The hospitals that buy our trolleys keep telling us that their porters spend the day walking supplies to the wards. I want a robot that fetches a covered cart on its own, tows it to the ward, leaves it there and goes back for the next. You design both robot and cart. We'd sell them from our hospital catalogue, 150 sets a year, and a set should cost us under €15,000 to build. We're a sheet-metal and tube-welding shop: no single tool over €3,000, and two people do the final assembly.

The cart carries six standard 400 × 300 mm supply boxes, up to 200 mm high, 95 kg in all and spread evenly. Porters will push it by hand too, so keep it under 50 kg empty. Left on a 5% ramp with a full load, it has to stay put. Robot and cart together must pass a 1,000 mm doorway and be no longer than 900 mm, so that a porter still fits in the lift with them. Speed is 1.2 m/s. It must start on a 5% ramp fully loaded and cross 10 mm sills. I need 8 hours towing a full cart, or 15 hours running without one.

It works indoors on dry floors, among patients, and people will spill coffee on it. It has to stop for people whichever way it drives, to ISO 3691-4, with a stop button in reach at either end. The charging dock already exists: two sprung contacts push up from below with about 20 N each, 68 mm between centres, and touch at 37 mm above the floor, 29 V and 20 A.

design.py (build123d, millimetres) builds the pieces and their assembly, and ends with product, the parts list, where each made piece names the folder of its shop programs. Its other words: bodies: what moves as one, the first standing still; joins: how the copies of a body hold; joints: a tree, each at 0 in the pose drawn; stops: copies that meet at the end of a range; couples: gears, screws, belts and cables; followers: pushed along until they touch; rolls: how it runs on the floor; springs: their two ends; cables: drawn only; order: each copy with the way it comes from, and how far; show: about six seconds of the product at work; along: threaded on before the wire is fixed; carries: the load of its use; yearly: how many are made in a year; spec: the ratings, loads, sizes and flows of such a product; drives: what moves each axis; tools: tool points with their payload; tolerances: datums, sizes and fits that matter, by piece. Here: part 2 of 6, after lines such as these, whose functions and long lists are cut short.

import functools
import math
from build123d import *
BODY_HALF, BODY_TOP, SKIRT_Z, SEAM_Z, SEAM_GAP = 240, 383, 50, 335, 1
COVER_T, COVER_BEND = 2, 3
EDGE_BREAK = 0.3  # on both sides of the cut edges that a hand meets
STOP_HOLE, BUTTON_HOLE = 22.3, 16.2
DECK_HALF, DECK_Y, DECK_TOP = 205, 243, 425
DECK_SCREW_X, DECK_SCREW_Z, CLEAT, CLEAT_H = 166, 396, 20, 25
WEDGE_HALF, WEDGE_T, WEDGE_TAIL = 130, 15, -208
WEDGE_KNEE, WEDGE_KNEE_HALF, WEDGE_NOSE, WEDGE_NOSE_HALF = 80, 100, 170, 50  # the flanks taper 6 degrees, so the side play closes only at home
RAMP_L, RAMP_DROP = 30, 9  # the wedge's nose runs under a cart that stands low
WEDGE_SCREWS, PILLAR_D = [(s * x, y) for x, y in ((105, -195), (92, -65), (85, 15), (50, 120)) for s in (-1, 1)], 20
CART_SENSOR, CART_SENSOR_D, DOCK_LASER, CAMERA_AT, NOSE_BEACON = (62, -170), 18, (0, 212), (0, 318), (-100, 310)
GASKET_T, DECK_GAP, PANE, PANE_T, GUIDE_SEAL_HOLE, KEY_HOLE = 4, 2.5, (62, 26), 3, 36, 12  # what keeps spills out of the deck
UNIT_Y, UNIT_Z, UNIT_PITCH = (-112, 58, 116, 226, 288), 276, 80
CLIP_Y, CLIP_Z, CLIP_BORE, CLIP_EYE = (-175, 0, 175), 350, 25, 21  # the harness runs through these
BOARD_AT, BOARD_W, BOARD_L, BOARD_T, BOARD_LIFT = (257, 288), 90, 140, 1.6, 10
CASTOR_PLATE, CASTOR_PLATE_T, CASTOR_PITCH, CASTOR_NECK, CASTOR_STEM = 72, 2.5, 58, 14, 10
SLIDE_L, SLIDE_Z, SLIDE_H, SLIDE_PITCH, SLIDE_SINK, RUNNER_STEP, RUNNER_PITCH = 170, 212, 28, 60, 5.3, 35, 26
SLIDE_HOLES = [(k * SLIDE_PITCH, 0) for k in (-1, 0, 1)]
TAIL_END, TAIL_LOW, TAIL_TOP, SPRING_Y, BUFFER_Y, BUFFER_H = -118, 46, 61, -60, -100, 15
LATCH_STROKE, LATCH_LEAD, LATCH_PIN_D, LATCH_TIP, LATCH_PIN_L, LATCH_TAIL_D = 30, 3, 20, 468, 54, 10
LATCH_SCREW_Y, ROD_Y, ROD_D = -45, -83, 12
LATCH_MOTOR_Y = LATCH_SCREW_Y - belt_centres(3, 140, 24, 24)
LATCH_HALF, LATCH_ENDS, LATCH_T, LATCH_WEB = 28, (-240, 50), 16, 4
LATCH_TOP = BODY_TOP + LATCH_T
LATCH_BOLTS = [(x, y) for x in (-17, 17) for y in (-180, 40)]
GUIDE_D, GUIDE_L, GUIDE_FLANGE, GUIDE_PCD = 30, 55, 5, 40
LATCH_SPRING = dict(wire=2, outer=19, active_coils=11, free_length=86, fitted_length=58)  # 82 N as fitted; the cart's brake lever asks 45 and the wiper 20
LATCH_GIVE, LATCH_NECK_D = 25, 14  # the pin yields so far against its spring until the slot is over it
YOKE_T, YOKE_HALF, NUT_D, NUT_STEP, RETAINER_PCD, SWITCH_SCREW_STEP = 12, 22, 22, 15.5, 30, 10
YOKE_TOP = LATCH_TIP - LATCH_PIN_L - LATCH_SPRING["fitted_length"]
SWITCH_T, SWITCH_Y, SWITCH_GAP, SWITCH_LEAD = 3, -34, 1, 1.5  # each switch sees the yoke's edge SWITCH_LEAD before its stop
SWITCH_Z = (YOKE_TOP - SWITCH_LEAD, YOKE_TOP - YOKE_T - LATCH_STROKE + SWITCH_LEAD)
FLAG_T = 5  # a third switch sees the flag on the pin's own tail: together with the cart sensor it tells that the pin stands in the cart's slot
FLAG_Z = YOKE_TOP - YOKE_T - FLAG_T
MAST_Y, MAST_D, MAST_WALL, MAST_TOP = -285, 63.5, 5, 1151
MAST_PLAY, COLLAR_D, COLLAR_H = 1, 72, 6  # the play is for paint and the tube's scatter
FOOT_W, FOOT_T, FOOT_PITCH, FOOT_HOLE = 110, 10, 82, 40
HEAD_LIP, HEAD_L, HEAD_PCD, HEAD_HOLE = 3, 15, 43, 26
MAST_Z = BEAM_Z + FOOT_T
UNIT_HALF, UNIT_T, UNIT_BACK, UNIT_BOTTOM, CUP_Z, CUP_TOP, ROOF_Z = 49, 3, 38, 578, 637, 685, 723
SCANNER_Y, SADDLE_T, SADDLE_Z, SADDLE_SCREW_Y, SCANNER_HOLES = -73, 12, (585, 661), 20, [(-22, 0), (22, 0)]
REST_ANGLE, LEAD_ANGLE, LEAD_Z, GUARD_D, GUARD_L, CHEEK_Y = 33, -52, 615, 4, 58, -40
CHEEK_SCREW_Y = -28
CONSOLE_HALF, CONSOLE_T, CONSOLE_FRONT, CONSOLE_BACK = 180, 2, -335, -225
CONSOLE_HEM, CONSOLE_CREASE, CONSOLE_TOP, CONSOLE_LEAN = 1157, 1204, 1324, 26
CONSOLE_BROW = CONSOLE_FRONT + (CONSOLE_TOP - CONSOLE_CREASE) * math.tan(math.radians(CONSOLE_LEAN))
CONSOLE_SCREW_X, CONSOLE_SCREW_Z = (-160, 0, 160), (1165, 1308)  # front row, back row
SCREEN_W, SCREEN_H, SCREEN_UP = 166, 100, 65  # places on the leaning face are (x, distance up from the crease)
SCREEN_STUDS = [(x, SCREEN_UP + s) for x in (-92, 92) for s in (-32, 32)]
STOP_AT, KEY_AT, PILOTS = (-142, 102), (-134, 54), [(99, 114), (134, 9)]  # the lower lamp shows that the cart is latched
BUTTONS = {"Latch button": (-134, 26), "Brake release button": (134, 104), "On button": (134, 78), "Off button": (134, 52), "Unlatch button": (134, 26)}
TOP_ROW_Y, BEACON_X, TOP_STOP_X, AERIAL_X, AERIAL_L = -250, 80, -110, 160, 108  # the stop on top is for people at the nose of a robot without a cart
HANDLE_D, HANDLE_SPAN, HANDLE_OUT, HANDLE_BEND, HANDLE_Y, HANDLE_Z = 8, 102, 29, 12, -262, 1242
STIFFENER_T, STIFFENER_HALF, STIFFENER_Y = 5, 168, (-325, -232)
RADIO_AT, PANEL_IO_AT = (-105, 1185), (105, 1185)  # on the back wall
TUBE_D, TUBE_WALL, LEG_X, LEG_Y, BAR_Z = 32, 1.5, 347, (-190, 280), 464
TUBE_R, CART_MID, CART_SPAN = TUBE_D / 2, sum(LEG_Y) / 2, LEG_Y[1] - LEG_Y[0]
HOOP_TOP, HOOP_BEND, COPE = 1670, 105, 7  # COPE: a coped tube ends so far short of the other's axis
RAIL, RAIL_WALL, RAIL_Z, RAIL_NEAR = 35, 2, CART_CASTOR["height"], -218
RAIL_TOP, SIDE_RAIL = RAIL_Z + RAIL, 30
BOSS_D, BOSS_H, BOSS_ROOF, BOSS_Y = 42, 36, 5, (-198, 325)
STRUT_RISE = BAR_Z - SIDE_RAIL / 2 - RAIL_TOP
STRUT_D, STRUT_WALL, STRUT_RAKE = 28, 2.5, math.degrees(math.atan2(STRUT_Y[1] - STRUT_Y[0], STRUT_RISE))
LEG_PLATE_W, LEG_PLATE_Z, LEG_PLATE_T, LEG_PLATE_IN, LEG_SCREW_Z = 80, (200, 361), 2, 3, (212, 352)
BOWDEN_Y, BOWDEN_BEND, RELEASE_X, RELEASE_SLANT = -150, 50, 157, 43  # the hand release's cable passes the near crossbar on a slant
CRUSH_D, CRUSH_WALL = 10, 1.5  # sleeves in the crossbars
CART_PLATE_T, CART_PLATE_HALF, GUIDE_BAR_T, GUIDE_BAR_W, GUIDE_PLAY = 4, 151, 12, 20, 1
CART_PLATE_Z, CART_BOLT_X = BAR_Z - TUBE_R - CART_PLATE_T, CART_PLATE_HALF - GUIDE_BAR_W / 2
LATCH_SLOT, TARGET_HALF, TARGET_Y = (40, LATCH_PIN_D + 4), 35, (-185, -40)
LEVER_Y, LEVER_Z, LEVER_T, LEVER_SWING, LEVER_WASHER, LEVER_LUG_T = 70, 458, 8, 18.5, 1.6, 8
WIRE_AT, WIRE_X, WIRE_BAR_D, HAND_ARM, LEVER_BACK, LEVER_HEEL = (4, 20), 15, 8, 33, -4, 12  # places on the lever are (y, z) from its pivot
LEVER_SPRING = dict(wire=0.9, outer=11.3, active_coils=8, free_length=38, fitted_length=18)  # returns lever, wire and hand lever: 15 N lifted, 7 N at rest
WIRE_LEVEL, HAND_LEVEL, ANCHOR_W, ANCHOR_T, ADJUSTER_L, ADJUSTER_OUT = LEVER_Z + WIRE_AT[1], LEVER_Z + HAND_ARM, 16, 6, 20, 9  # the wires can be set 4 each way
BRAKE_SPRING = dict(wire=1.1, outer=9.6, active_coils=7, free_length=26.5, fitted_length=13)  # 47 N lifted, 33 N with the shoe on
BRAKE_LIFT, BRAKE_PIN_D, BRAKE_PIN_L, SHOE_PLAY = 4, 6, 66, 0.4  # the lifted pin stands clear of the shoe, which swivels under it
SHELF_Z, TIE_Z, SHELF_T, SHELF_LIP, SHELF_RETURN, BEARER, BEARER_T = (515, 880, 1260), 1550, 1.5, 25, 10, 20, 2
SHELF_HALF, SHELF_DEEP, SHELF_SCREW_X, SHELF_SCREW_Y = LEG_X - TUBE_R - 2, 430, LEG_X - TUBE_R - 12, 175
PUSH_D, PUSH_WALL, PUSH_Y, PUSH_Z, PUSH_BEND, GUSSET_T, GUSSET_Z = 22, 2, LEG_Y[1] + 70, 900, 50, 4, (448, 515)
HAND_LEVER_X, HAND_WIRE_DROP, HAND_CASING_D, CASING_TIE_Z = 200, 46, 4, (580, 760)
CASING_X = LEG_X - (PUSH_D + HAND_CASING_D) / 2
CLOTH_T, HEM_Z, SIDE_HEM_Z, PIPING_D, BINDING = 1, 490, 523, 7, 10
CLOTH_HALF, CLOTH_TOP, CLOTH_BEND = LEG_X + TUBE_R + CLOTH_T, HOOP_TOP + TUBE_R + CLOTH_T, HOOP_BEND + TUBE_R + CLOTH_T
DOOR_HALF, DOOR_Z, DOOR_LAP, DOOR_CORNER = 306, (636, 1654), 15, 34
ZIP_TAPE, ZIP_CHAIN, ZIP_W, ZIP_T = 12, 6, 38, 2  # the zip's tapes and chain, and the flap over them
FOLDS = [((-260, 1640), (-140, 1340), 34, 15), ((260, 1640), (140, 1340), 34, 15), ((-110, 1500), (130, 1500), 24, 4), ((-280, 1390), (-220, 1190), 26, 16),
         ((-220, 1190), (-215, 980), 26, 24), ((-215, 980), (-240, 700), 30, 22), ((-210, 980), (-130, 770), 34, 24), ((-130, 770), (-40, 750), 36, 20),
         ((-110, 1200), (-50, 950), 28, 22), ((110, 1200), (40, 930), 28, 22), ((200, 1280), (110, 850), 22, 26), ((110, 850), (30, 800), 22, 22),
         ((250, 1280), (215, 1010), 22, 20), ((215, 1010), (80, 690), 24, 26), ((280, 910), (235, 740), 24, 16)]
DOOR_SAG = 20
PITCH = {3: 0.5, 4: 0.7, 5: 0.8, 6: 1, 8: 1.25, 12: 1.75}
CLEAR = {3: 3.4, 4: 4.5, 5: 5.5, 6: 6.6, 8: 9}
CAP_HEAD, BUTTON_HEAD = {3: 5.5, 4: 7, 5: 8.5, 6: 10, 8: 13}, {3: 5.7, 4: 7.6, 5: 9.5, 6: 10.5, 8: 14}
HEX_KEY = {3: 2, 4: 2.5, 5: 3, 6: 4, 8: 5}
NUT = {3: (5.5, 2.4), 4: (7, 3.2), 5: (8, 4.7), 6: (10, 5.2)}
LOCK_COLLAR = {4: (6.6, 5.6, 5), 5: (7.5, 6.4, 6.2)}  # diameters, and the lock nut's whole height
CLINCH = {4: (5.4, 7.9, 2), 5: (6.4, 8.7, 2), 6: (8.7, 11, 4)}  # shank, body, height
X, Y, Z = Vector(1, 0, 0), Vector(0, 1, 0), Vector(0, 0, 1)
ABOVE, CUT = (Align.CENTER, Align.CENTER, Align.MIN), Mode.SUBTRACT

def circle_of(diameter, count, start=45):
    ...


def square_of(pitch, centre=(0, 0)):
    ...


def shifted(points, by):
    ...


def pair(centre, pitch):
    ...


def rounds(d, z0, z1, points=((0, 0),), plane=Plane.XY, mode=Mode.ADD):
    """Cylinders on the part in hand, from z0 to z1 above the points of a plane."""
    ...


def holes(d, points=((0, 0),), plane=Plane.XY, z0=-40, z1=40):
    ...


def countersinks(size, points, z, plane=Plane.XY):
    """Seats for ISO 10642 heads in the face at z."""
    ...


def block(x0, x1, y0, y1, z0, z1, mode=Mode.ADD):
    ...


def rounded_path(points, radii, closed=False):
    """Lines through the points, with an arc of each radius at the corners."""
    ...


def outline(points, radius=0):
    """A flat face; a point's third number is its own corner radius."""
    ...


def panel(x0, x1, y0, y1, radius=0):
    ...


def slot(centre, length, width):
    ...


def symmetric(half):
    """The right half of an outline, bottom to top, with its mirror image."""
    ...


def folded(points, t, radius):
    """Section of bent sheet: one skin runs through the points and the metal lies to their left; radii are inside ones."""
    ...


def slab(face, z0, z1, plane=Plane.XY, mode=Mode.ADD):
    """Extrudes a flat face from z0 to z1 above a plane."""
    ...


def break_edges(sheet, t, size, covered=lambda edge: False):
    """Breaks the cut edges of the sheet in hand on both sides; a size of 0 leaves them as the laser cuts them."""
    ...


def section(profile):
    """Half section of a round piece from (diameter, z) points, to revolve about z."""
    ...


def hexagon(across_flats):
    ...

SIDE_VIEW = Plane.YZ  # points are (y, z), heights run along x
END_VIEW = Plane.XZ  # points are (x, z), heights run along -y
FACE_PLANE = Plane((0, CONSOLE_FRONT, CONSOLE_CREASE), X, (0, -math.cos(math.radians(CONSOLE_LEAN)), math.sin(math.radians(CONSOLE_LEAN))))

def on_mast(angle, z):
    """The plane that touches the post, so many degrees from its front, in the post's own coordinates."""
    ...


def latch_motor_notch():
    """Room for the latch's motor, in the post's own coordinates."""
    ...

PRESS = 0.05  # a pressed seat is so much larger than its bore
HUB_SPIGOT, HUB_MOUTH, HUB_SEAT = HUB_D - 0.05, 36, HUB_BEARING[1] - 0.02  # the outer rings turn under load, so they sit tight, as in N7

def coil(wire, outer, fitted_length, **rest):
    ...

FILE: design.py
def make_deck_cleat():
    with BuildPart() as cleat:
        block(-CLEAT / 2, CLEAT / 2, -CLEAT / 2, CLEAT / 2, 0, CLEAT_H)
        holes(5, [(0, DECK_SCREW_Z - BODY_TOP)], END_VIEW)
    return cleat.part


PILLAR_H, PILLAR_THREAD = DECK_TOP - COVER_T - BODY_TOP, 16


def make_deck_pillar():
    """Takes the cart's push and weight from the coupling plate to the top plate."""
    with BuildPart() as pillar:
        rounds(PILLAR_D, 0, PILLAR_H)
        holes(6, z0=PILLAR_H - PILLAR_THREAD, z1=PILLAR_H)
        holes(6 - PITCH[6], z0=PILLAR_H - PILLAR_THREAD - 4, z1=PILLAR_H)
    return pillar.part


def make_dock_window():
    """Bonded on the deck over the docking laser."""
    with BuildPart() as pane:
        slab(slot((0, 0), *PANE), 0, PANE_T)
    return pane.part


def make_deck_cover(edge_break=EDGE_BREAK):
    """Its rim presses into the gasket."""
    high, bend, inside = DECK_TOP - BODY_TOP, 2 * COVER_T, DECK_Y - COVER_T - 0.5
    with BuildPart() as deck:
        slab(folded([(DECK_HALF, DECK_GAP), (DECK_HALF, high), (-DECK_HALF, high), (-DECK_HALF, DECK_GAP)], COVER_T, COVER_T), bend + 1 - DECK_Y, DECK_Y - bend - 1, END_VIEW)
        slab(folded([(DECK_Y, DECK_GAP), (DECK_Y, high), (-DECK_Y, high), (-DECK_Y, DECK_GAP)], COVER_T, COVER_T), bend + 1 - DECK_HALF, DECK_HALF - bend - 1, SIDE_VIEW)
        for x, y in ((-DECK_HALF, -DECK_Y), (DECK_HALF - COVER_T, DECK_Y - COVER_T)):  # the flanges close the corners
            block(-DECK_HALF, DECK_HALF, y, y + COVER_T, DECK_GAP, high - bend - 2)
            block(x, x + COVER_T, -inside, inside, DECK_GAP, high - bend - 2)
        break_edges(deck, COVER_T, edge_break)
        holes(CLEAR[5], pair((0, DECK_SCREW_Z - BODY_TOP), 2 * DECK_SCREW_X), END_VIEW, -DECK_Y, DECK_Y)
        for d, points in ((CLEAR[6], WEDGE_SCREWS), (GUIDE_SEAL_HOLE, [(0, 0)]), (CART_SENSOR_D + 0.5, [CART_SENSOR]), (KEY_HOLE, [(0, LATCH_MOTOR_Y)])):
            holes(d, points, z1=high)
        slab(slot(DOCK_LASER, PANE[0] - 12, PANE[1] - 12), 0, high, mode=CUT)
    return deck.part


WEDGE = symmetric([(WEDGE_HALF, WEDGE_TAIL, 10), (WEDGE_KNEE_HALF, WEDGE_KNEE, 30), (WEDGE_NOSE_HALF, WEDGE_NOSE, 15)])


def make_coupling_plate():
    """The robot steers by its laser while it still has 27 or more of side play; the flanks then ease the cart over, against its slipping brakes. The ramp enters a cart that stands up to 7 too low."""
    with BuildPart() as plate:
        slab(outline(WEDGE), 0, WEDGE_T)
        slab(outline([(WEDGE_NOSE - RAMP_L, WEDGE_T), (WEDGE_NOSE, WEDGE_T - RAMP_DROP), (WEDGE_NOSE, WEDGE_T)]), -WEDGE_HALF, WEDGE_HALF, SIDE_VIEW, CUT)
        holes(GUIDE_SEAL_HOLE + 6)
        holes(CART_SENSOR_D + 12, [CART_SENSOR])
        holes(CLEAR[6], WEDGE_SCREWS)
        countersinks(6, WEDGE_SCREWS, WEDGE_T)
    return plate.part


# ======== Latch
LATCH_BEARING = (8, 22, 7)  # 608
GUIDE_SCREWS, LATCH_MOTOR_SCREWS = circle_of(GUIDE_PCD, 4), shifted(circle_of(28, 4), (0, LATCH_MOTOR_Y))
RETAINERS = shifted(circle_of(RETAINER_PCD, 2, 135), (0, LATCH_SCREW_Y))
NUT_SCREWS = [(0, LATCH_SCREW_Y + s * NUT_STEP) for s in (-1, 1)]
SWITCH_SCREWS = pair((LATCH_SCREW_Y, LATCH_T / 2), 2 * SWITCH_SCREW_STEP)
SWITCHES = [*[(SWITCH_Y, z) for z in SWITCH_Z], (0, FLAG_Z + FLAG_T / 2)]
LATCH_LIP_BORE, MOTOR_POCKET, MOTOR_BOSS, SWITCH_THREAD = 18, 38, 22.1, 9


def make_latch_plate():
    with BuildPart() as plate:
        block(-LATCH_HALF, LATCH_HALF, *LATCH_ENDS, 0, LATCH_T)
        holes(GUIDE_D)
        holes(LATCH_LIP_BORE, [(0, LATCH_SCREW_Y)])
        holes(LATCH_BEARING[1], [(0, LATCH_SCREW_Y)], z0=LATCH_T - 2 * LATCH_BEARING[2])
        holes(ROD_D, [(0, ROD_Y)])
        holes(MOTOR_BOSS, [(0, LATCH_MOTOR_Y)])
        holes(MOTOR_POCKET, [(0, LATCH_MOTOR_Y)], z1=LATCH_T - LATCH_WEB)
        holes(CLEAR[3], LATCH_MOTOR_SCREWS)
        holes(CLEAR[6], LATCH_BOLTS)
        holes(4, GUIDE_SCREWS + RETAINERS)
        holes(4, SWITCH_SCREWS, SIDE_VIEW, LATCH_HALF - SWITCH_THREAD, LATCH_HALF)
        holes(4 - PITCH[4], SWITCH_SCREWS, SIDE_VIEW, LATCH_HALF - SWITCH_THREAD - 3, LATCH_HALF)
    return plate.part


GUIDE_SPIGOT, GUIDE_FLANGE_D = GUIDE_D - 0.04, 50
WIPER_GROOVE = (23.4, GUIDE_L - 9.6, 2.6)  # for an O-ring 20 x 2, below the lowered pin's cone


def make_pin_guide():
    with BuildPart() as guide:
        revolve(section([(LATCH_PIN_D + 1, 0), (GUIDE_SPIGOT - 1, 0), (GUIDE_SPIGOT, 0.5), (GUIDE_SPIGOT, LATCH_T), (GUIDE_FLANGE_D, LATCH_T), (GUIDE_FLANGE_D, LATCH_T + GUIDE_FLANGE),
                         (GUIDE_D, LATCH_T + GUIDE_FLANGE), (GUIDE_D, GUIDE_L - 1), (GUIDE_D - 2, GUIDE_L), (LATCH_PIN_D + 1, GUIDE_L), (LATCH_PIN_D, GUIDE_L - 0.5), (LATCH_PIN_D, 0.5)]), Axis.Z)
        holes(WIPER_GROOVE[0], z0=WIPER_GROOVE[1], z1=WIPER_GROOVE[1] + WIPER_GROOVE[2])
        holes(CLEAR[4], GUIDE_SCREWS)
    return guide.part


LATCH_TAIL_L, LATCH_PIN_FIT, FLAG_THREAD = LATCH_SPRING["fitted_length"] + YOKE_T, LATCH_PIN_D - 0.06, 13
LATCH_PIN_CONE, LATCH_NECK_L = (13, 5), LATCH_SPRING["fitted_length"] - LATCH_GIVE
LATCH_TAIL = [(LATCH_TAIL_D - 1.3, -LATCH_TAIL_L), (LATCH_TAIL_D - 0.1, 0.6 - LATCH_TAIL_L), (LATCH_TAIL_D - 0.1, -LATCH_NECK_L), (LATCH_NECK_D - 1, -LATCH_NECK_L),
              (LATCH_NECK_D, 0.5 - LATCH_NECK_L), (LATCH_NECK_D, 0)]


def make_latch_pin():
    """Its origin is on the shoulder that the spring presses; the cone finds the cart's slot."""
    with BuildPart() as pin:
        revolve(section([(0, LATCH_PIN_L), (LATCH_PIN_CONE[0], LATCH_PIN_L), (LATCH_PIN_FIT, LATCH_PIN_L - LATCH_PIN_CONE[1]), (LATCH_PIN_FIT, 0),
                         (LATCH_NECK_D, 0, 0.6), *reversed(LATCH_TAIL[:-1]), (0, -LATCH_TAIL_L)]), Axis.Z)
        holes(5, z0=-LATCH_TAIL_L, z1=FLAG_THREAD - LATCH_TAIL_L)
        holes(5 - PITCH[5], z0=-LATCH_TAIL_L, z1=FLAG_THREAD + 3 - LATCH_TAIL_L)
    return pin.part


def make_pin_flag():
    """Screwed under the pin's tail: the yoke draws the pin down by it."""
    with BuildPart() as flag:
        rounds(2 * YOKE_HALF, 0, FLAG_T)
        holes(CLEAR[5])
    return flag.part


ROD_L, ROD_FIT, ROD_SEAT, BUSH_SEAT, BUSH_L = LATCH_TOP - YOKE_TOP + YOKE_T + LATCH_STROKE + 4, ROD_D - 0.06, ROD_D + 0.035, 18, 38
ROD_OUTSIDE = [(ROD_FIT - 2, -ROD_L), (ROD_FIT, 1 - ROD_L), (ROD_FIT, -LATCH_T - 1), (ROD_SEAT, -LATCH_T), (ROD_SEAT, 0), (15, 0), (15, 2)]
BUSH_OUTSIDE = [(BUSH_SEAT - 1, 0), (BUSH_SEAT + PRESS, 1), (BUSH_SEAT + PRESS, YOKE_T), (22, YOKE_T), (22, BUSH_L)]


def make_guide_rod():
    """Pressed into the latch plate; with the yoke's bush it takes the pin's moment off the lead screw."""
    with BuildPart() as rod:
        revolve(section([(0, -ROD_L), *ROD_OUTSIDE, (0, ROD_OUTSIDE[-1][1])]), Axis.Z)
    return rod.part


def make_yoke_bush():
    with BuildPart() as bush:
        revolve(section([(ROD_D, 0.5), (ROD_D + 1, 0), *BUSH_OUTSIDE, (ROD_D + 1, BUSH_L), (ROD_D, BUSH_L - 0.5)]), Axis.Z)
    return bush.part


def make_latch_yoke():
    with BuildPart() as yoke:
        slab(outline(symmetric([(15, ROD_Y - 17), (YOKE_HALF, LATCH_SCREW_Y - 25), (YOKE_HALF, LATCH_SCREW_Y + 20), (11, 12)]), 6), 0, YOKE_T)
        holes(LATCH_TAIL_D + 0.5)
        holes(BUSH_SEAT, [(0, ROD_Y)])
        holes(NUT_D + 0.5, [(0, LATCH_SCREW_Y)])
        holes(4, NUT_SCREWS)
    return yoke.part


def make_latch_spring():
    return coil(**LATCH_SPRING)


def make_switch_bracket():
    """Carries the latch's three switches; its foot is the latch's lower stop. Its origin is at the latch plate's lower edge."""
    foot = YOKE_TOP - YOKE_T - LATCH_STROKE - SWITCH_T - BODY_TOP
    top, low, relief, flag = LATCH_T - 1, SWITCH_Z[1] - 9 - BODY_TOP, foot + 10, FLAG_Z + FLAG_T / 2 - BODY_TOP
    with BuildPart() as bracket:
        slab(folded([(-15, foot), (SWITCH_T, foot), (SWITCH_T, top)], SWITCH_T, SWITCH_T), 3, 22, END_VIEW)
        slab(outline([(-3, relief), (1, relief), (1, low, 3), (22, low, 3), (10 - LATCH_SCREW_Y, flag - 10, 3), (10 - LATCH_SCREW_Y, flag + 10, 3), (22, -8, 3), (22, top, 3), (-3, top)]), 0, SWITCH_T, SIDE_VIEW)
        holes(CLEAR[4], shifted(SWITCH_SCREWS, (-LATCH_SCREW_Y, 0)), SIDE_VIEW)
        holes(8.4, shifted(SWITCHES, (-LATCH_SCREW_Y, -BODY_TOP)), SIDE_VIEW)
    return bracket.part


# ======== Post, with the scanner unit
MAST_L = MAST_TOP - HEAD_LIP - MAST_Z
REST_Z = CUP_Z - CAP_HEAD[5] / 2
MAST_TAPS = [*[(180, z) for z in SADDLE_Z], (-REST_ANGLE, REST_Z), (REST_ANGLE, REST_Z)]
LEAD_HOLE, HEAD_SCREWS, HEAD_SPIGOT = 12, circle_of(HEAD_PCD, 4), MAST_D - 2 * MAST_WALL - 0.5


def make_mast_tube():
    with BuildPart() as tube:
        rounds(MAST_D, 0, MAST_L)
        holes(MAST_D - 2 * MAST_WALL, z1=MAST_L)
        for angle, z in MAST_TAPS:
            holes(5, plane=on_mast(angle, z - MAST_Z), z0=-2 * MAST_WALL, z1=1)
        holes(LEAD_HOLE, plane=on_mast(LEAD_ANGLE, LEAD_Z - MAST_Z), z0=-2 * MAST_WALL, z1=1)
    return tube.part


def make_mast_foot():
    with BuildPart() as foot:
        slab(panel(-FOOT_W / 2, FOOT_W / 2, -FOOT_W / 2, FOOT_W / 2, 10), 0, FOOT_T)
        holes(FOOT_HOLE)
        holes(CLEAR[8], square_of(FOOT_PITCH))
        latch_motor_notch()
    return foot.part


HEAD_OUTSIDE = [(HEAD_SPIGOT - 2, -HEAD_L), (HEAD_SPIGOT, 1 - HEAD_L), (HEAD_SPIGOT, -HEAD_LIP), (MAST_D - 5, -HEAD_LIP), (MAST_D - 5, 0)]  # the weld lies in the step, inside the tube's round


def make_mast_head():
    with BuildPart() as head:
        revolve(section([(HEAD_HOLE, -HEAD_L), *HEAD_OUTSIDE, (HEAD_HOLE, 0)]), Axis.Z)
        holes(6, HEAD_SCREWS)
    return head.part


def make_scanner_bracket():
    """A channel behind the post whose cheeks reach forward. Its origin is on the post's axis, under its lower edge."""
    cup, rim, top = CUP_Z - UNIT_BOTTOM, CUP_TOP - UNIT_BOTTOM, ROOF_Z - UNIT_BOTTOM
    back = UNIT_BACK + UNIT_T
    with BuildPart() as bracket:
        slab(folded([(UNIT_HALF, CHEEK_Y), (UNIT_HALF, back), (-UNIT_HALF, back), (-UNIT_HALF, CHEEK_Y)], UNIT_T, UNIT_T), 0, top - 2)
        slab(outline([(back, 0), (back, top - 2), (-20, top - 2), (-20, top - 14), (-4, top - 20, 4), (-4, rim, 4), (CHEEK_Y, rim), (CHEEK_Y, cup), (-22, 8, 8), (-16, 0)]),
             -UNIT_HALF, UNIT_HALF, SIDE_VIEW, Mode.INTERSECT)
        holes(CLEAR[5], [(SADDLE_SCREW_Y, z - UNIT_BOTTOM) for z in SADDLE_Z], SIDE_VIEW, -UNIT_HALF, UNIT_HALF)
        holes(CLINCH[5][0], [(CHEEK_SCREW_Y, SADDLE_Z[1] - UNIT_BOTTOM)], SIDE_VIEW, -UNIT_HALF, UNIT_HALF)
        holes(CLEAR[5], [(0, z - UNIT_BOTTOM) for z in SADDLE_Z], END_VIEW, -back, 0)
    return bracket.part


SADDLE_THREAD = 12


def make_scanner_saddle():
    half = UNIT_HALF - UNIT_T
    with BuildPart() as saddle:
        slab(outline(symmetric([(half, 6), (half, UNIT_BACK, 4)])), -SADDLE_T / 2, SADDLE_T / 2)
        holes(MAST_D + MAST_PLAY, [(0, -MAST_PLAY / 2)])  # it bears where its screw draws it on
        holes(CLEAR[5], plane=END_VIEW, z0=-UNIT_BACK, z1=0)
        for side in (SIDE_VIEW, Plane((0, 0, 0), Y, -X)):
            holes(5, [(SADDLE_SCREW_Y, 0)], side, half - SADDLE_THREAD, half)
            holes(5 - PITCH[5], [(SADDLE_SCREW_Y, 0)], side, half - SADDLE_THREAD - 3, half)
    return saddle.part


def make_scanner_shelf():
    half = UNIT_HALF - UNIT_T
    with BuildPart() as shelf:
        slab(outline(symmetric([(half, SCANNER_Y - UNIT_HALF + 1, half), (half, -6)])), 0, UNIT_T)
        holes(MAST_D + 2 * MAST_PLAY)
        holes(CLEAR[3], shifted(SCANNER_HOLES, (0, SCANNER_Y)))
        holes(16, [(0, SCANNER_Y - 8)])
    return shelf.part


def make_scanner_cup():
    half = UNIT_HALF + COVER_T
    back, front = SADDLE_SCREW_Y + 12, SCANNER_Y - half
    with BuildPart() as cup:
        slab(folded([(-half, back), (-half, front), (half, front), (half, back)], COVER_T, UNIT_HALF), 0, CUP_TOP - CUP_Z)
        holes(CLEAR[5], [(y, SADDLE_Z[1] - CUP_Z) for y in (SADDLE_SCREW_Y, CHEEK_SCREW_Y)], SIDE_VIEW, -half, half)
    return cup.part


def make_scanner_roof():
    """Its origin is on the post's axis, in its underside."""
    half = UNIT_HALF + COVER_T
    flat = half - 2 * COVER_T - 1
    with BuildPart() as roof:
        slab(folded([(half, -14), (half, COVER_T), (-half, COVER_T), (-half, -14)], COVER_T, COVER_T), -UNIT_BACK + 8, -SCANNER_Y + 10, END_VIEW)
        slab(outline(symmetric([(flat, SCANNER_Y - half, 36), (flat, 0)])), 0, COVER_T)
        slab(slot((0, 20), MAST_D + 2 * MAST_PLAY, MAST_D + 2 * MAST_PLAY + 40), 0, COVER_T, mode=CUT)
    return roof.part


def make_scanner_guard():
    with BuildPart() as guard:
        rounds(GUARD_D, 0, GUARD_L)
    return guard.part


# ======== Console; its pieces have their origin on the post's axis, in the console's underside
CONSOLE_ORIGIN = Vector(0, MAST_Y, MAST_TOP)
OWN_FACE = Plane(FACE_PLANE.origin - CONSOLE_ORIGIN, FACE_PLANE.x_dir, FACE_PLANE.z_dir)
HANDLE_SCREWS = [(HANDLE_Y, HANDLE_Z + s * HANDLE_SPAN / 2) for s in (-1, 1)]


def in_console(points):
    return shifted(points, (-MAST_Y, -MAST_TOP))


def make_console_case(edge_break=EDGE_BREAK):
    t, bend = CONSOLE_T, 2 * CONSOLE_T
    front, back, top = CONSOLE_FRONT + t - MAST_Y, CONSOLE_BACK - MAST_Y, CONSOLE_TOP - t - MAST_TOP
    cheek = [(back, 0), (back, top - 3), (back - bend - 2, top - 3), (back - bend - 2, top - 0.5), (CONSOLE_BROW + t - MAST_Y, top - 0.5), (front + 0.5, CONSOLE_CREASE - MAST_TOP - 1), (front + 0.5, 0)]
    with BuildPart() as case:
        slab(folded([(CONSOLE_HALF, front), (CONSOLE_HALF, back), (-CONSOLE_HALF, back), (-CONSOLE_HALF, front)], t, t), 0, top)
        slab(outline(cheek), -CONSOLE_HALF, CONSOLE_HALF, SIDE_VIEW, Mode.INTERSECT)
        block(-CONSOLE_HALF, CONSOLE_HALF, back - bend - 2, back, 0, bend + 2, CUT)  # corner reliefs
        break_edges(case, t, edge_break, covered=lambda edge: edge.center().Y < front + 1)  # the walls' front edges and the floor's lie in the seams
        half = CONSOLE_HALF - bend - 2
        slab(folded([(front, 28), (front, 0), (back, 0), (back, 20)], t, t), -half, half, SIDE_VIEW)
        slab(folded([(front, 28), (front, 0), (back - bend - 2, 0)], t, t), t + 0.5 - CONSOLE_HALF, CONSOLE_HALF - t - 0.5, SIDE_VIEW)
        holes(CLEAR[6], HEAD_SCREWS)
        holes(HEAD_HOLE)
        holes(CLINCH[4][0], [(x, CONSOLE_SCREW_Z[0] - MAST_TOP) for x in CONSOLE_SCREW_X], END_VIEW, 0, -front)
        holes(CLINCH[4][0], [(x, CONSOLE_SCREW_Z[1] - MAST_TOP) for x in CONSOLE_SCREW_X], END_VIEW, -back, 0)
        holes(CLEAR[4], shifted(pair(RADIO_AT, UNIT_PITCH) + pair(PANEL_IO_AT, UNIT_PITCH), (0, -MAST_TOP)), END_VIEW, -back, 0)
        holes(CLEAR[4], in_console(HANDLE_SCREWS), SIDE_VIEW, -CONSOLE_HALF, CONSOLE_HALF)
    return case.part


def make_console_stiffener():
    """Welded to the case's floor, it carries a hand's force from the handles to the post."""
    with BuildPart() as plate:
        slab(panel(-STIFFENER_HALF, STIFFENER_HALF, *[y - MAST_Y for y in STIFFENER_Y], 6), 0, STIFFENER_T)
        holes(CLEAR[6], HEAD_SCREWS)
        holes(HEAD_HOLE)
    return plate.part


def make_console_face(edge_break=EDGE_BREAK):
    t, half = CONSOLE_T, CONSOLE_HALF + 2
    skin = in_console([(CONSOLE_BACK + t, CONSOLE_SCREW_Z[1] - 8), (CONSOLE_BACK + t, CONSOLE_TOP), (CONSOLE_BROW, CONSOLE_TOP), (CONSOLE_FRONT, CONSOLE_CREASE), (CONSOLE_FRONT, CONSOLE_HEM)])
    top = Plane((0, TOP_ROW_Y - MAST_Y, CONSOLE_TOP - MAST_TOP))
    with BuildPart() as face:
        slab(folded(skin, t, t), -half, half, SIDE_VIEW)
        slab(panel(-SCREEN_W / 2, SCREEN_W / 2, SCREEN_UP - SCREEN_H / 2, SCREEN_UP + SCREEN_H / 2, 2), -3, 1, OWN_FACE, CUT)
        break_edges(face, t, edge_break)
        for d, points in ((STOP_HOLE, [STOP_AT]), (BUTTON_HOLE, [KEY_AT, *BUTTONS.values()]), (6.2, PILOTS), (3, SCREEN_STUDS)):
            holes(d, points, OWN_FACE, -3, 1)
        holes(BUTTON_HOLE, [(BEACON_X, 0)], top, -3, 1)
        holes(STOP_HOLE, [(TOP_STOP_X, 0)], top, -3, 1)
        holes(6.5, pair((0, 0), 2 * AERIAL_X), top, -3, 1)
        holes(CLEAR[4], [(x, z - MAST_TOP) for x in CONSOLE_SCREW_X for z in CONSOLE_SCREW_Z[:1]], END_VIEW, 0, 100)
        holes(CLEAR[4], [(x, z - MAST_TOP) for x in CONSOLE_SCREW_X for z in CONSOLE_SCREW_Z[1:]], END_VIEW, -100, -50)
    return face.part


def arch(half, foot, top, radius):
    """The centre line of a bent U that stands on its legs in the xz plane."""
    return Wire(rounded_path([(-half, 0, foot), (-half, 0, top), (half, 0, top), (half, 0, foot)], [radius, radius]))


def ring_at(path, d, bore=0):
    start = Plane(path.start_point(), X, Z)
    return Face(Wire.make_circle(d / 2, start), [Wire.make_circle(bore / 2, start)] if bore else [])


HANDLE_THREAD = 8

def make_console_handle():
    path = arch(HANDLE_SPAN / 2, 0, HANDLE_OUT, HANDLE_BEND)
    with BuildPart() as handle:
        sweep(ring_at(path, HANDLE_D), path)
        holes(4, pair((0, 0), HANDLE_SPAN), z1=HANDLE_THREAD)
        holes(4 - PITCH[4], pair((0, 0), HANDLE_SPAN), z1=HANDLE_THREAD + 2)
    return handle.part


# ======== Cart
HOOP_FEET = (RAIL_TOP, BAR_Z - TUBE_R - 4)
LEG_SCREWS, LEG_PILOT = [(s * LEG_X, z) for s in (1, -1) for z in LEG_SCREW_Z], 3.2


def hoop(foot):
    path = arch(LEG_X, foot, HOOP_TOP, HOOP_BEND)
    sweep(ring_at(path, TUBE_D, TUBE_D - 2 * TUBE_WALL), path)


def make_near_hoop():
    """Both near legs and the rack's near end, in one tube; heights are those above the floor."""
    with BuildPart() as tube:
        hoop(HOOP_FEET[0])
        holes(LEG_PILOT, LEG_SCREWS, END_VIEW, 0, TUBE_D)
    return tube.part


def make_far_hoop():
    with BuildPart() as tube:
        hoop(HOOP_FEET[1])
    return tube.part


def make_push_bar():
    """Staff move the cart by this."""
    path = arch(LEG_X, HOOP_FEET[1], PUSH_Z, PUSH_BEND)
    with BuildPart() as bar:
        sweep(ring_at(path, PUSH_D, PUSH_D - 2 * PUSH_WALL), path)
    return bar.part


def make_push_bar_gusset():
    """Welded between the far hoop and the push bar's leg."""
    with BuildPart() as gusset:
        slab(panel(TUBE_R, PUSH_Y - LEG_Y[1] - PUSH_D / 2, *GUSSET_Z), -GUSSET_T / 2, GUSSET_T / 2)
    return gusset.part


RELEASE_HOLE, LINER_L, BOWDEN_HOLE = 8, 54, 18
RELEASE_WAY = Vector(math.sin(math.radians(RELEASE_SLANT)), -math.cos(math.radians(RELEASE_SLANT)), 0)


def make_crossbar():
    half = LEG_X - COPE
    with BuildPart() as bar:
        rounds(TUBE_D, -half, half, plane=SIDE_VIEW)
        holes(TUBE_D - 2 * TUBE_WALL, plane=SIDE_VIEW, z0=-half, z1=half)
        holes(TUBE_D, pair((0, 0), 2 * LEG_X))
        holes(CRUSH_D, pair((0, 0), 2 * CART_BOLT_X))
        holes(RELEASE_HOLE, plane=Plane((RELEASE_X, 0, 0), Z, RELEASE_WAY))
    return bar.part


def make_crossbar_sleeve():
    """Keeps a bolt of the cart plate from crushing its tube."""
    with BuildPart() as sleeve:
        rounds(CRUSH_D, -TUBE_R, TUBE_R)
        holes(CRUSH_D - 2 * CRUSH_WALL)
    return sleeve.part


def square_tube(side, wall, x0, x1):
    slab(panel(-side / 2, side / 2, -side / 2, side / 2, wall + 1), x0, x1, SIDE_VIEW)
    slab(panel(wall - side / 2, side / 2 - wall, wall - side / 2, side / 2 - wall, 1), x0, x1, SIDE_VIEW, CUT)


SIDE_RAIL_HALF = CART_SPAN / 2 - 12


def make_side_rail():
    """Ties the two hoops at the height of the crossbars."""
    with BuildPart() as rail:
        square_tube(SIDE_RAIL, TUBE_WALL, -SIDE_RAIL_HALF, SIDE_RAIL_HALF)
        holes(TUBE_D, pair((0, 0), CART_SPAN))
        holes(TUBE_D, pair((0, 0), CART_SPAN), END_VIEW, z1=0)  # the inner wall meets the crossbars
        holes(BOWDEN_HOLE, [(BOWDEN_Y - CART_MID, 0)], END_VIEW)
    return rail.part


RAIL_L, RAIL_COPE = BOSS_Y[1] - RAIL_NEAR, 15


def make_lower_rail():
    with BuildPart() as rail:
        square_tube(RAIL, RAIL_WALL, 0, RAIL_L - RAIL_COPE)
        holes(BOSS_D, [(RAIL_L, 0)])
    return rail.part


STRUT_L = STRUT_RISE / math.cos(math.radians(STRUT_RAKE))


def make_far_leg():
    """Raked back, so that the safety scanner sees past it."""
    with BuildPart() as leg:
        rounds(STRUT_D, -STRUT_D, STRUT_L + STRUT_D)
        holes(STRUT_D - 2 * STRUT_WALL, z1=STRUT_L + STRUT_D)
        way = (0, -math.sin(math.radians(STRUT_RAKE)), math.cos(math.radians(STRUT_RAKE)))
        split(bisect_by=Plane((0, 0, 0), X, way), keep=Keep.TOP)
        split(bisect_by=Plane((0, 0, STRUT_L), X, way), keep=Keep.BOTTOM)
    return leg.part


BOSS_OUTSIDE = [(BOSS_D - 2, 0), (BOSS_D, 1), (BOSS_D, BOSS_H - 3), (BOSS_D - 6, BOSS_H)]
BOSS_THREAD, BOSS_CHAMBER = CASTOR_STEM + 4, 10.25


def make_castor_boss():
    """Takes the castor's stem from below and the brake cable's adjuster from above."""
    with BuildPart() as boss:
        revolve(section([(0, 0), *BOSS_OUTSIDE, (0, BOSS_H)]), Axis.Z)
        holes(12, z1=BOSS_THREAD)
        holes(BOSS_CHAMBER, z1=BOSS_H - BOSS_ROOF)
        holes(6)
    return boss.part


BRAKE_PIN_OUTSIDE = [(BRAKE_PIN_D - 4, -BRAKE_PIN_L), (BRAKE_PIN_D, 2 - BRAKE_PIN_L), (BRAKE_PIN_D, -1.5), (9.8, -1.5), (9.8, 0), (BRAKE_PIN_D, 0), (BRAKE_PIN_D, 7)]
WIRE_HOLE = 2


def make_brake_pin():
    """Runs through the castor's hollow stem onto its brake shoe, which swivels on its point; the wire is crimped into its top."""
    with BuildPart() as pin:
        revolve(section([(0, -BRAKE_PIN_L), *BRAKE_PIN_OUTSIDE, (0, BRAKE_PIN_OUTSIDE[-1][1])]), Axis.Z)
        holes(WIRE_HOLE, z0=0)
    return pin.part


def make_brake_spring():
    return coil(**BRAKE_SPRING)


def make_leg_plate():
    """Its origin is on the leg's axis at floor height; it reaches further in than out."""
    with BuildPart() as plate:
        slab(panel(-LEG_PLATE_W / 2 - LEG_PLATE_IN, LEG_PLATE_W / 2 - LEG_PLATE_IN, *LEG_PLATE_Z, 2), 0, LEG_PLATE_T)
        holes(CLEAR[4], [(0, z) for z in LEG_SCREW_Z])
    return plate.part


CART_BOLTS = [(s * CART_BOLT_X, y) for s in (1, -1) for y in LEG_Y]


def make_cart_plate(edge_break=EDGE_BREAK):
    with BuildPart() as plate:
        slab(panel(-CART_PLATE_HALF, CART_PLATE_HALF, LEG_Y[0] - TUBE_R, LEG_Y[1] + TUBE_R, 6), 0, CART_PLATE_T)
        slab(slot((0, 0), *LATCH_SLOT), 0, CART_PLATE_T, mode=CUT)
        slab(outline(symmetric([(TARGET_HALF, TARGET_Y[0]), (0, TARGET_Y[1])]), 1.5), 0, CART_PLATE_T, mode=CUT)  # the docking laser's target
        break_edges(plate, CART_PLATE_T, edge_break)
        holes(CLEAR[6], CART_BOLTS)
    return plate.part


def make_guide_bar():
    """The right one; turned over it is the left. It follows the wedge's flank, and its wing is the seat of the wedge's nose."""
    back, wing = CART_PLATE_HALF - GUIDE_BAR_W, 75
    on_taper = lambda x: (x, WEDGE_KNEE + (WEDGE_KNEE_HALF - x) * (WEDGE_NOSE - WEDGE_KNEE) / (WEDGE_KNEE_HALF - WEDGE_NOSE_HALF))
    near, far = LEG_Y[0] - TUBE_R, LEG_Y[1] + TUBE_R
    with BuildPart() as bar:
        slab(outline([(WEDGE_HALF + GUIDE_PLAY, near), (CART_PLATE_HALF, near), (CART_PLATE_HALF, far), (back, far), (back, WEDGE_NOSE, 8), (wing, WEDGE_NOSE - 20), on_taper(wing),
                      on_taper(WEDGE_KNEE_HALF + GUIDE_PLAY)], 2), -GUIDE_BAR_T / 2, GUIDE_BAR_T / 2)
        holes(6, [(CART_BOLT_X, y) for y in LEG_Y])
    return bar.part


LEVER_EYE, LEVER_NOSE_D, LEVER_TOE_D, LEVER_TOE_Y, LEVER_TAB = 6.1, 10, 8, -24, 4
SOCKET_D, SOCKET_MOUTH, SOCKET_DEEP, SOCKET_HALF = 4.2, -14, 16, 6  # deeper than the lever's top travels, so the casing stays in it
LEVER_RISE = LEVER_Z - CART_PLATE_Z - CART_PLATE_T


def make_brake_lever():
    """Its origin is its pivot. The nose lies on the latch pin; without the pin, the toe stands on the cart's plate.
    The hand release's casing pushes in the socket at its top, and the return spring sits on the tab behind."""
    swing, nose, top = math.radians(LEVER_SWING), LATCH_TIP + LEVER_NOSE_D / 2 - LEVER_Z, HAND_ARM + SOCKET_HALF
    toe = (LEVER_TOE_D / 2 - LEVER_RISE - LEVER_TOE_Y * math.sin(swing)) / math.cos(swing)
    snout = [(SOCKET_MOUTH, top, 2), (SOCKET_MOUTH, HAND_ARM - SOCKET_HALF, 2), (LEVER_BACK, HAND_ARM - SOCKET_HALF, 3)]
    with BuildPart() as lever:
        slab(outline([(-LEVER_Y, nose - 1), (LEVER_BACK, -8, 8), (LEVER_HEEL, -8, 8), (LEVER_HEEL, top), *snout, (LEVER_BACK, 10, 6), (-LEVER_Y, nose + 4)]), 0, LEVER_T)
        block(LEVER_HEEL, LEVER_HEEL + LEVER_TAB, HAND_ARM - LEVER_TAB / 2, HAND_ARM + LEVER_TAB / 2, 0, LEVER_T)
        rounds(LEVER_NOSE_D, 0, LEVER_T, [(-LEVER_Y, nose)])
        rounds(LEVER_TOE_D, 0, LEVER_T, [(LEVER_TOE_Y, toe)])
        holes(LEVER_EYE)
        holes(WIRE_BAR_D, [WIRE_AT])
        holes(SOCKET_D, [(HAND_ARM, LEVER_T / 2)], SIDE_VIEW, SOCKET_MOUTH, SOCKET_MOUTH + SOCKET_DEEP)
        add(Solid.make_cone(SOCKET_D / 2, 0, 0.3 * SOCKET_D, Plane((SOCKET_MOUTH + SOCKET_DEEP, HAND_ARM, LEVER_T / 2), z_dir=X)), mode=CUT)  # the drill's point
        holes(WIRE_HOLE, [(HAND_ARM, LEVER_T / 2)], SIDE_VIEW, SOCKET_MOUTH, LEVER_HEEL + LEVER_TAB)
    return lever.part


def make_lever_spring():
    return coil(**LEVER_SPRING)


WIRE_BAR_HALF = WIRE_X + 5


def make_wire_bar():
    """Welded through the lever; a brake wire passes each end and ends in a nipple behind it."""
    with BuildPart() as bar:
        rounds(WIRE_BAR_D, -WIRE_BAR_HALF, WIRE_BAR_HALF, plane=SIDE_VIEW)
        holes(WIRE_HOLE, pair((0, 0), 2 * WIRE_X), END_VIEW)
    return bar.part


def make_lever_lug():
    with BuildPart() as lug:
        slab(outline(symmetric([(14, -LEVER_RISE), (9, 9, 6)])), 0, LEVER_LUG_T)
        holes(5)
    return lug.part


def make_cable_anchor():
    """A post on the cart's plate: the two near ones stop the brake casings, the far one holds the hand release's wire."""
    with BuildPart() as anchor:
        slab(outline(symmetric([(ANCHOR_W / 2, 0), (ANCHOR_W / 2, LEVER_RISE + HAND_ARM + 6.5, 2)])), 0, ANCHOR_T)
        holes(5, [(0, LEVER_RISE + arm) for arm in (WIRE_AT[1], HAND_ARM)])
    return anchor.part


BEARER_L = CART_SPAN + 20


def make_shelf_bearer():
    """An angle welded to the insides of both hoops; its corner lies on the y axis."""
    with BuildPart() as bearer:
        slab(outline([(0, 0), (BEARER, 0), (BEARER, BEARER_T), (BEARER_T, BEARER_T), (BEARER_T, BEARER), (0, BEARER)]), -BEARER_L / 2, BEARER_L / 2, END_VIEW)
        holes(CLEAR[5], [(LEG_X - TUBE_R - SHELF_SCREW_X, s * SHELF_SCREW_Y) for s in (-1, 1)])
    return bearer.part


SHELF_SCREWS = [(sx * SHELF_SCREW_X, sy * SHELF_SCREW_Y) for sx in (-1, 1) for sy in (-1, 1)]


def make_shelf():
    """Its lips are turned in, so that no hand meets a cut edge."""
    lip = [(SHELF_DEEP / 2, 0), (SHELF_DEEP / 2, SHELF_LIP), (SHELF_DEEP / 2 - SHELF_RETURN, SHELF_LIP)]
    with BuildPart() as shelf:
        slab(folded([*[(-y, z) for y, z in reversed(lip)], *lip], SHELF_T, SHELF_T), -SHELF_HALF, SHELF_HALF, SIDE_VIEW)
        holes(CLEAR[5], SHELF_SCREWS)
    return shelf.part


# ======== The cart's cover: coated fabric; heights are those above the floor
def make_cover_band():
    half = CART_SPAN / 2 + TUBE_R
    with BuildPart() as cloth:
        slab(folded([(CLOTH_HALF, SIDE_HEM_Z), (CLOTH_HALF, CLOTH_TOP), (-CLOTH_HALF, CLOTH_TOP), (-CLOTH_HALF, SIDE_HEM_Z)], CLOTH_T, CLOTH_BEND - CLOTH_T), -half, half, END_VIEW)
    return cloth.part


def cover_end():
    """Outline of both end panels, cut up round the legs."""
    inner = LEG_X - TUBE_R
    return outline(symmetric([(inner - 3, HEM_Z, 4), (inner + 3, SIDE_HEM_Z, 18), (CLOTH_HALF, SIDE_HEM_Z), (CLOTH_HALF, CLOTH_TOP, CLOTH_BEND)]))


def inside_binding():
    """Trims what is sewn on the front to the room that the piping's tape leaves."""
    inset = BINDING + 1
    slab(outline(symmetric([(CLOTH_HALF - inset, HEM_Z), (CLOTH_HALF - inset, CLOTH_TOP - inset, CLOTH_BEND - inset)])), -2 * DOOR_SAG, 2 * DOOR_SAG, mode=Mode.INTERSECT)


def round_door(out):
    """The zip's way round the door, grown at its sides and bottom."""
    return outline(symmetric([(DOOR_HALF + out, DOOR_Z[0] - out, DOOR_CORNER + out), (DOOR_HALF + out, CLOTH_TOP)]))


def make_cover_front():
    with BuildPart() as cloth:
        slab(cover_end(), 0, CLOTH_T)
        slab(panel(DOOR_LAP - DOOR_HALF, DOOR_HALF - DOOR_LAP, DOOR_Z[0] + DOOR_LAP, DOOR_Z[1] - DOOR_LAP, DOOR_CORNER - DOOR_LAP), 0, CLOTH_T, mode=CUT)
    return cloth.part


def make_cover_back():
    with BuildPart() as cloth:
        slab(cover_end(), 0, CLOTH_T)
    return cloth.part


def make_zip():
    """Down both sides of the door and across its bottom: one tape lies on the door, the other on the front. Teeth and slider are."""
    with BuildPart() as zipper:
        slab(round_door(ZIP_CHAIN + ZIP_TAPE), 0, 2 * CLOTH_T)
        slab(panel(-DOOR_HALF, DOOR_HALF, *DOOR_Z), 0, CLOTH_T, mode=CUT)
        slab(round_door(-ZIP_TAPE), 0, 2 * CLOTH_T, mode=CUT)
        slab(slot((DOOR_HALF - ZIP_TAPE, DOOR_Z[1] - 60), 2 * ZIP_TAPE - 4, 8), CLOTH_T, 2 * CLOTH_T)  # the pull
        inside_binding()
    return zipper.part


def make_zip_flap():
    """The strip over the zip, sewn down with its outer tape."""
    with BuildPart() as flap:
        slab(round_door(ZIP_W - ZIP_TAPE), 0, ZIP_T)
        slab(round_door(-ZIP_TAPE), 0, ZIP_T, mode=CUT)
        inside_binding()
    return flap.part


def drape(x, z):
    """How far the door stands out of its seams' plane."""
    ease = lambda run, over: (lambda t: t * t * (3 - 2 * t))(min(max(run / over, 0), 1))
    free = ease(DOOR_HALF - DOOR_LAP - 8 - abs(x), 50) * ease(min(z - DOOR_Z[0], DOOR_Z[1] - z) - DOOR_LAP - 20, 80)
    ridges = []
    for start, end, half, high in FOLDS:
        run, here = complex(*end) - complex(*start), complex(x, z) - complex(*start)
        ridges.append(high * math.exp(-((abs(here - run * min(max((here / run).real, 0), 1)) / half) ** 2)))
    return free * (sum(h**3 for h in ridges) ** (1 / 3) - DOOR_SAG)


@functools.cache
def door_skin():
    """The door's inner face, with a margin to trim."""
    across, rows = range(-DOOR_HALF - 6, DOOR_HALF + 7, 6), range(DOOR_Z[0] - 8, DOOR_Z[1] + 9, 8)
    return Face.make_surface_from_array_of_points([[Vector(x, z, drape(x, z)) for x in across] for z in rows], tol=1, min_deg=3, max_deg=3)


def make_cover_door():
    """Its lower corners are square, under the zip's bends"""
    with BuildPart() as door:
        add(Solid.extrude(door_skin(), Z * CLOTH_T))
        slab(panel(-DOOR_HALF, DOOR_HALF, *DOOR_Z), -2 * DOOR_SAG, 2 * DOOR_SAG, mode=Mode.INTERSECT)
    return door.part


# ======== Standard parts
def shank(d, length, top=0):
    return [(0, -length), (0.78 * d, -length), (d, 0.12 * d - length), (d, top)]


def screw(profile, d):
    top = profile[-1][1]
    with BuildPart() as part:
        revolve(section(profile), Axis.Z)
        slab(hexagon(HEX_KEY[d]), top - 0.4 * d, top, mode=CUT)
    return part.part


@functools.cache
def cap_screw(d, length):
    return screw([*shank(d, length), (CAP_HEAD[d], 0), (CAP_HEAD[d], 0.9 * d), (CAP_HEAD[d] - 0.2 * d, d), (0, d)], d)


@functools.cache
def button_screw(d, length):
    head = BUTTON_HEAD[d]
    return screw([*shank(d, length), (head, 0), (head, 0.1 * d), (0.82 * head, 0.36 * d), (0.5 * head, 0.55 * d), (0, 0.55 * d)], d)


@functools.cache
def flat_screw(d, length):
    return screw([*shank(d, length, -0.62 * d), (2.24 * d, 0), (0, 0)], d)


def lathe_part(profile):
    with BuildPart() as part:
        revolve(section(profile), Axis.Z)
    return part.part


def ring(bore, outside, high, z=0):
    return lathe_part([(bore, z), (outside, z), (outside, z + high), (bore, z + high)])


def stud(d, z0, z1):
    return lathe_part([(0, z0), (d, z0), (d, z1), (0, z1)])


def nut(d, across_flats=None, high=None):
    with BuildPart() as part:
        slab(hexagon(across_flats or NUT[d][0]), 0, high or NUT[d][1])
        holes(d)
    return part.part


def lock_nut(d):
    low, high, top = LOCK_COLLAR[d]
    with BuildPart() as part:
        add(nut(d))
        add(lathe_part([(d, NUT[d][1]), (low, NUT[d][1]), (high, top), (d, top)]))
    return part.part


def clinch_nut(d):
    neck, body, high = CLINCH[d]
    return lathe_part([(d, -0.9), (neck, -0.9), (neck, 0), (body, 0), (body, high), (d, high)])


def circlip(bore, outside, thick):
    with BuildPart() as clip:
        rounds(outside, 0, thick)
        holes(bore)
        block(-bore / 10, bore / 10, -outside, 0, 0, thick, CUT)
    return clip.part


def grommet(hole, bore, wall):
    return lathe_part([(bore, 2, 0.8), (hole + 4, 2, 0.8), (hole + 4, 0), (hole, 0), (hole, 0.5 - wall), (hole - 1, -wall), (bore, -wall)])


def lipped_grommet(hole, bore, wall):
    """Its lip springs open behind a tube's wall."""
    return lathe_part([(bore, 2, 0.8), (hole + 4, 2, 0.8), (hole + 4, 0), (hole, 0), (hole, -wall), (hole + 1.2, -wall), (hole - 1, -wall - 2), (bore, -wall - 2)])


def blind_grommet(hole, wall):
    return lathe_part([(0, 2), (hole + 4, 2, 0.8), (hole + 4, 0), (hole, 0), (hole, -wall), (hole + 1.2, -wall), (hole - 1, -wall - 2), (hole - 4, -wall - 2), (hole - 4, 0.5), (0, 0.5)])


def make_deck_gasket():
    with BuildPart() as strip:
        slab(panel(-DECK_HALF - 2, DECK_HALF + 2, -DECK_Y - 3, DECK_Y + 3), 0, GASKET_T)
        slab(panel(4 - DECK_HALF, DECK_HALF - 4, COVER_T - DECK_Y, DECK_Y - COVER_T), 0, GASKET_T, mode=CUT)
    return strip.part


def make_harness_clip():
    r = CLIP_BORE / 2 + 1.5
    with BuildPart() as p_clip:
        rounds(2 * r, -6, 6, [(0, r)], END_VIEW)
        block(-CLIP_EYE - 6, 0, -6, 6, 0, 3)
        holes(CLIP_BORE, [(0, r)], END_VIEW)
        holes(CLEAR[4], [(-CLIP_EYE, 0)], z1=3)
    return p_clip.part


def make_harness_tie():
    with BuildPart() as tie:
        rounds(25, 0, 7.6)
        block(11, 19, -5, 5, 0, 7.6)
        holes(21.4)
    return tie.part


def slide_section(play):
    """The profile rail's section, about its middle."""
    wide, waist = 7.5 + play, 5.5 + play
    return outline(symmetric([(wide, -play), (wide, 6.8), (waist, 8.7), (waist, 10.2), (wide, 12), (wide, 15 + play)]))


def make_slide_rail():
    with BuildPart() as rail:
        slab(slide_section(0), -SLIDE_L / 2, SLIDE_L / 2, SIDE_VIEW)
        holes(CLEAR[4], SLIDE_HOLES)
        holes(7.5, SLIDE_HOLES, z0=15 - SLIDE_SINK)
    return rail.part


def make_slide_runner():
    with BuildPart() as runner:
        block(-19.7, 19.7, -17, 17, 4.3, SLIDE_H)
        block(-30.7, 30.7, -16.5, 16.5, 4.3, SLIDE_H - 1.2)  # end caps and seals
        slab(slide_section(0.1), -40, 40, SIDE_VIEW, CUT)
        holes(4, square_of(RUNNER_PITCH), z0=SLIDE_H - 5)
    return runner.part


BUFFER = [(0, -10), (6, -10), (6, 0), (20, 0), (20, BUFFER_H, 2), (0, BUFFER_H)]


def make_board_standoff():
    with BuildPart() as pillar:
        slab(hexagon(5.5), 0, BOARD_LIFT)
        rounds(3, -6, 0)
        holes(3, z0=3)
    return pillar.part


def make_wiper():
    with BuildPart() as seal:
        Torus(11, 1)
    return seal.part


FIN_GRIP, FIN_Z = 0.04, (3, 7, 11)  # a plug's fins are 0.5 larger than the bore and bend as it goes in; drawn as fitted


def finned(bore, heights):
    """The outside of a round plug's stem, from its flange inward."""
    return [(bore - 3, 0), *[q for z in heights for q in ((bore - 3, z), (bore + 2 * FIN_GRIP, z), (bore - 1, z + 1), (bore - 3, z + 1))][:-1]]


def make_casing_tie():
    """Round the push bar's leg and the hand release's casing."""
    with BuildPart() as tie:
        for grown, mode in ((1.2, Mode.ADD), (0, CUT)):
            rounds(PUSH_D + 2 * grown, 0, 4.8, mode=mode)
            rounds(HAND_CASING_D + 2 * grown + 0.4, 0, 4.8, [(CASING_X - LEG_X, 0)], mode=mode)
        block(PUSH_D / 2 + 1, PUSH_D / 2 + 6, -3, 3, 0, 4.8)
    return tie.part


def make_round_plug(d, wall):
    inside = d - 2 * wall
    return lathe_part([(0, -3), (d - 3, -3), (d, 0), *finned(inside, FIN_Z), (inside - 6, FIN_Z[-1] + 1), (inside - 6, 0), (0, 0)])


def make_hub_cap():
    stem = [(d, -z) for d, z in finned(HUB_MOUTH, (1.5,))]
    return lathe_part([(0, 8), (36, 8), (42, 0), *stem, (HUB_MOUTH - 6, -2.5), (HUB_MOUTH - 6, 6.5), (0, 6.5)])


def make_square_plug():
    with BuildPart() as plug:
        slab(panel(-RAIL / 2, RAIL / 2, -RAIL / 2, RAIL / 2, 3), -4, 0)
        half = RAIL / 2 - RAIL_WALL
        for reach, z0, z1 in ((half - 1.5, 0, FIN_Z[-1] + 1), *[(half + FIN_GRIP, z, z + 1) for z in FIN_Z]):
            slab(panel(-reach, reach, -reach, reach, 1.5), z0, z1)
        block(3 - half, half - 3, 3 - half, half - 3, 0, FIN_Z[-1] + 1, CUT)
    return plug.part
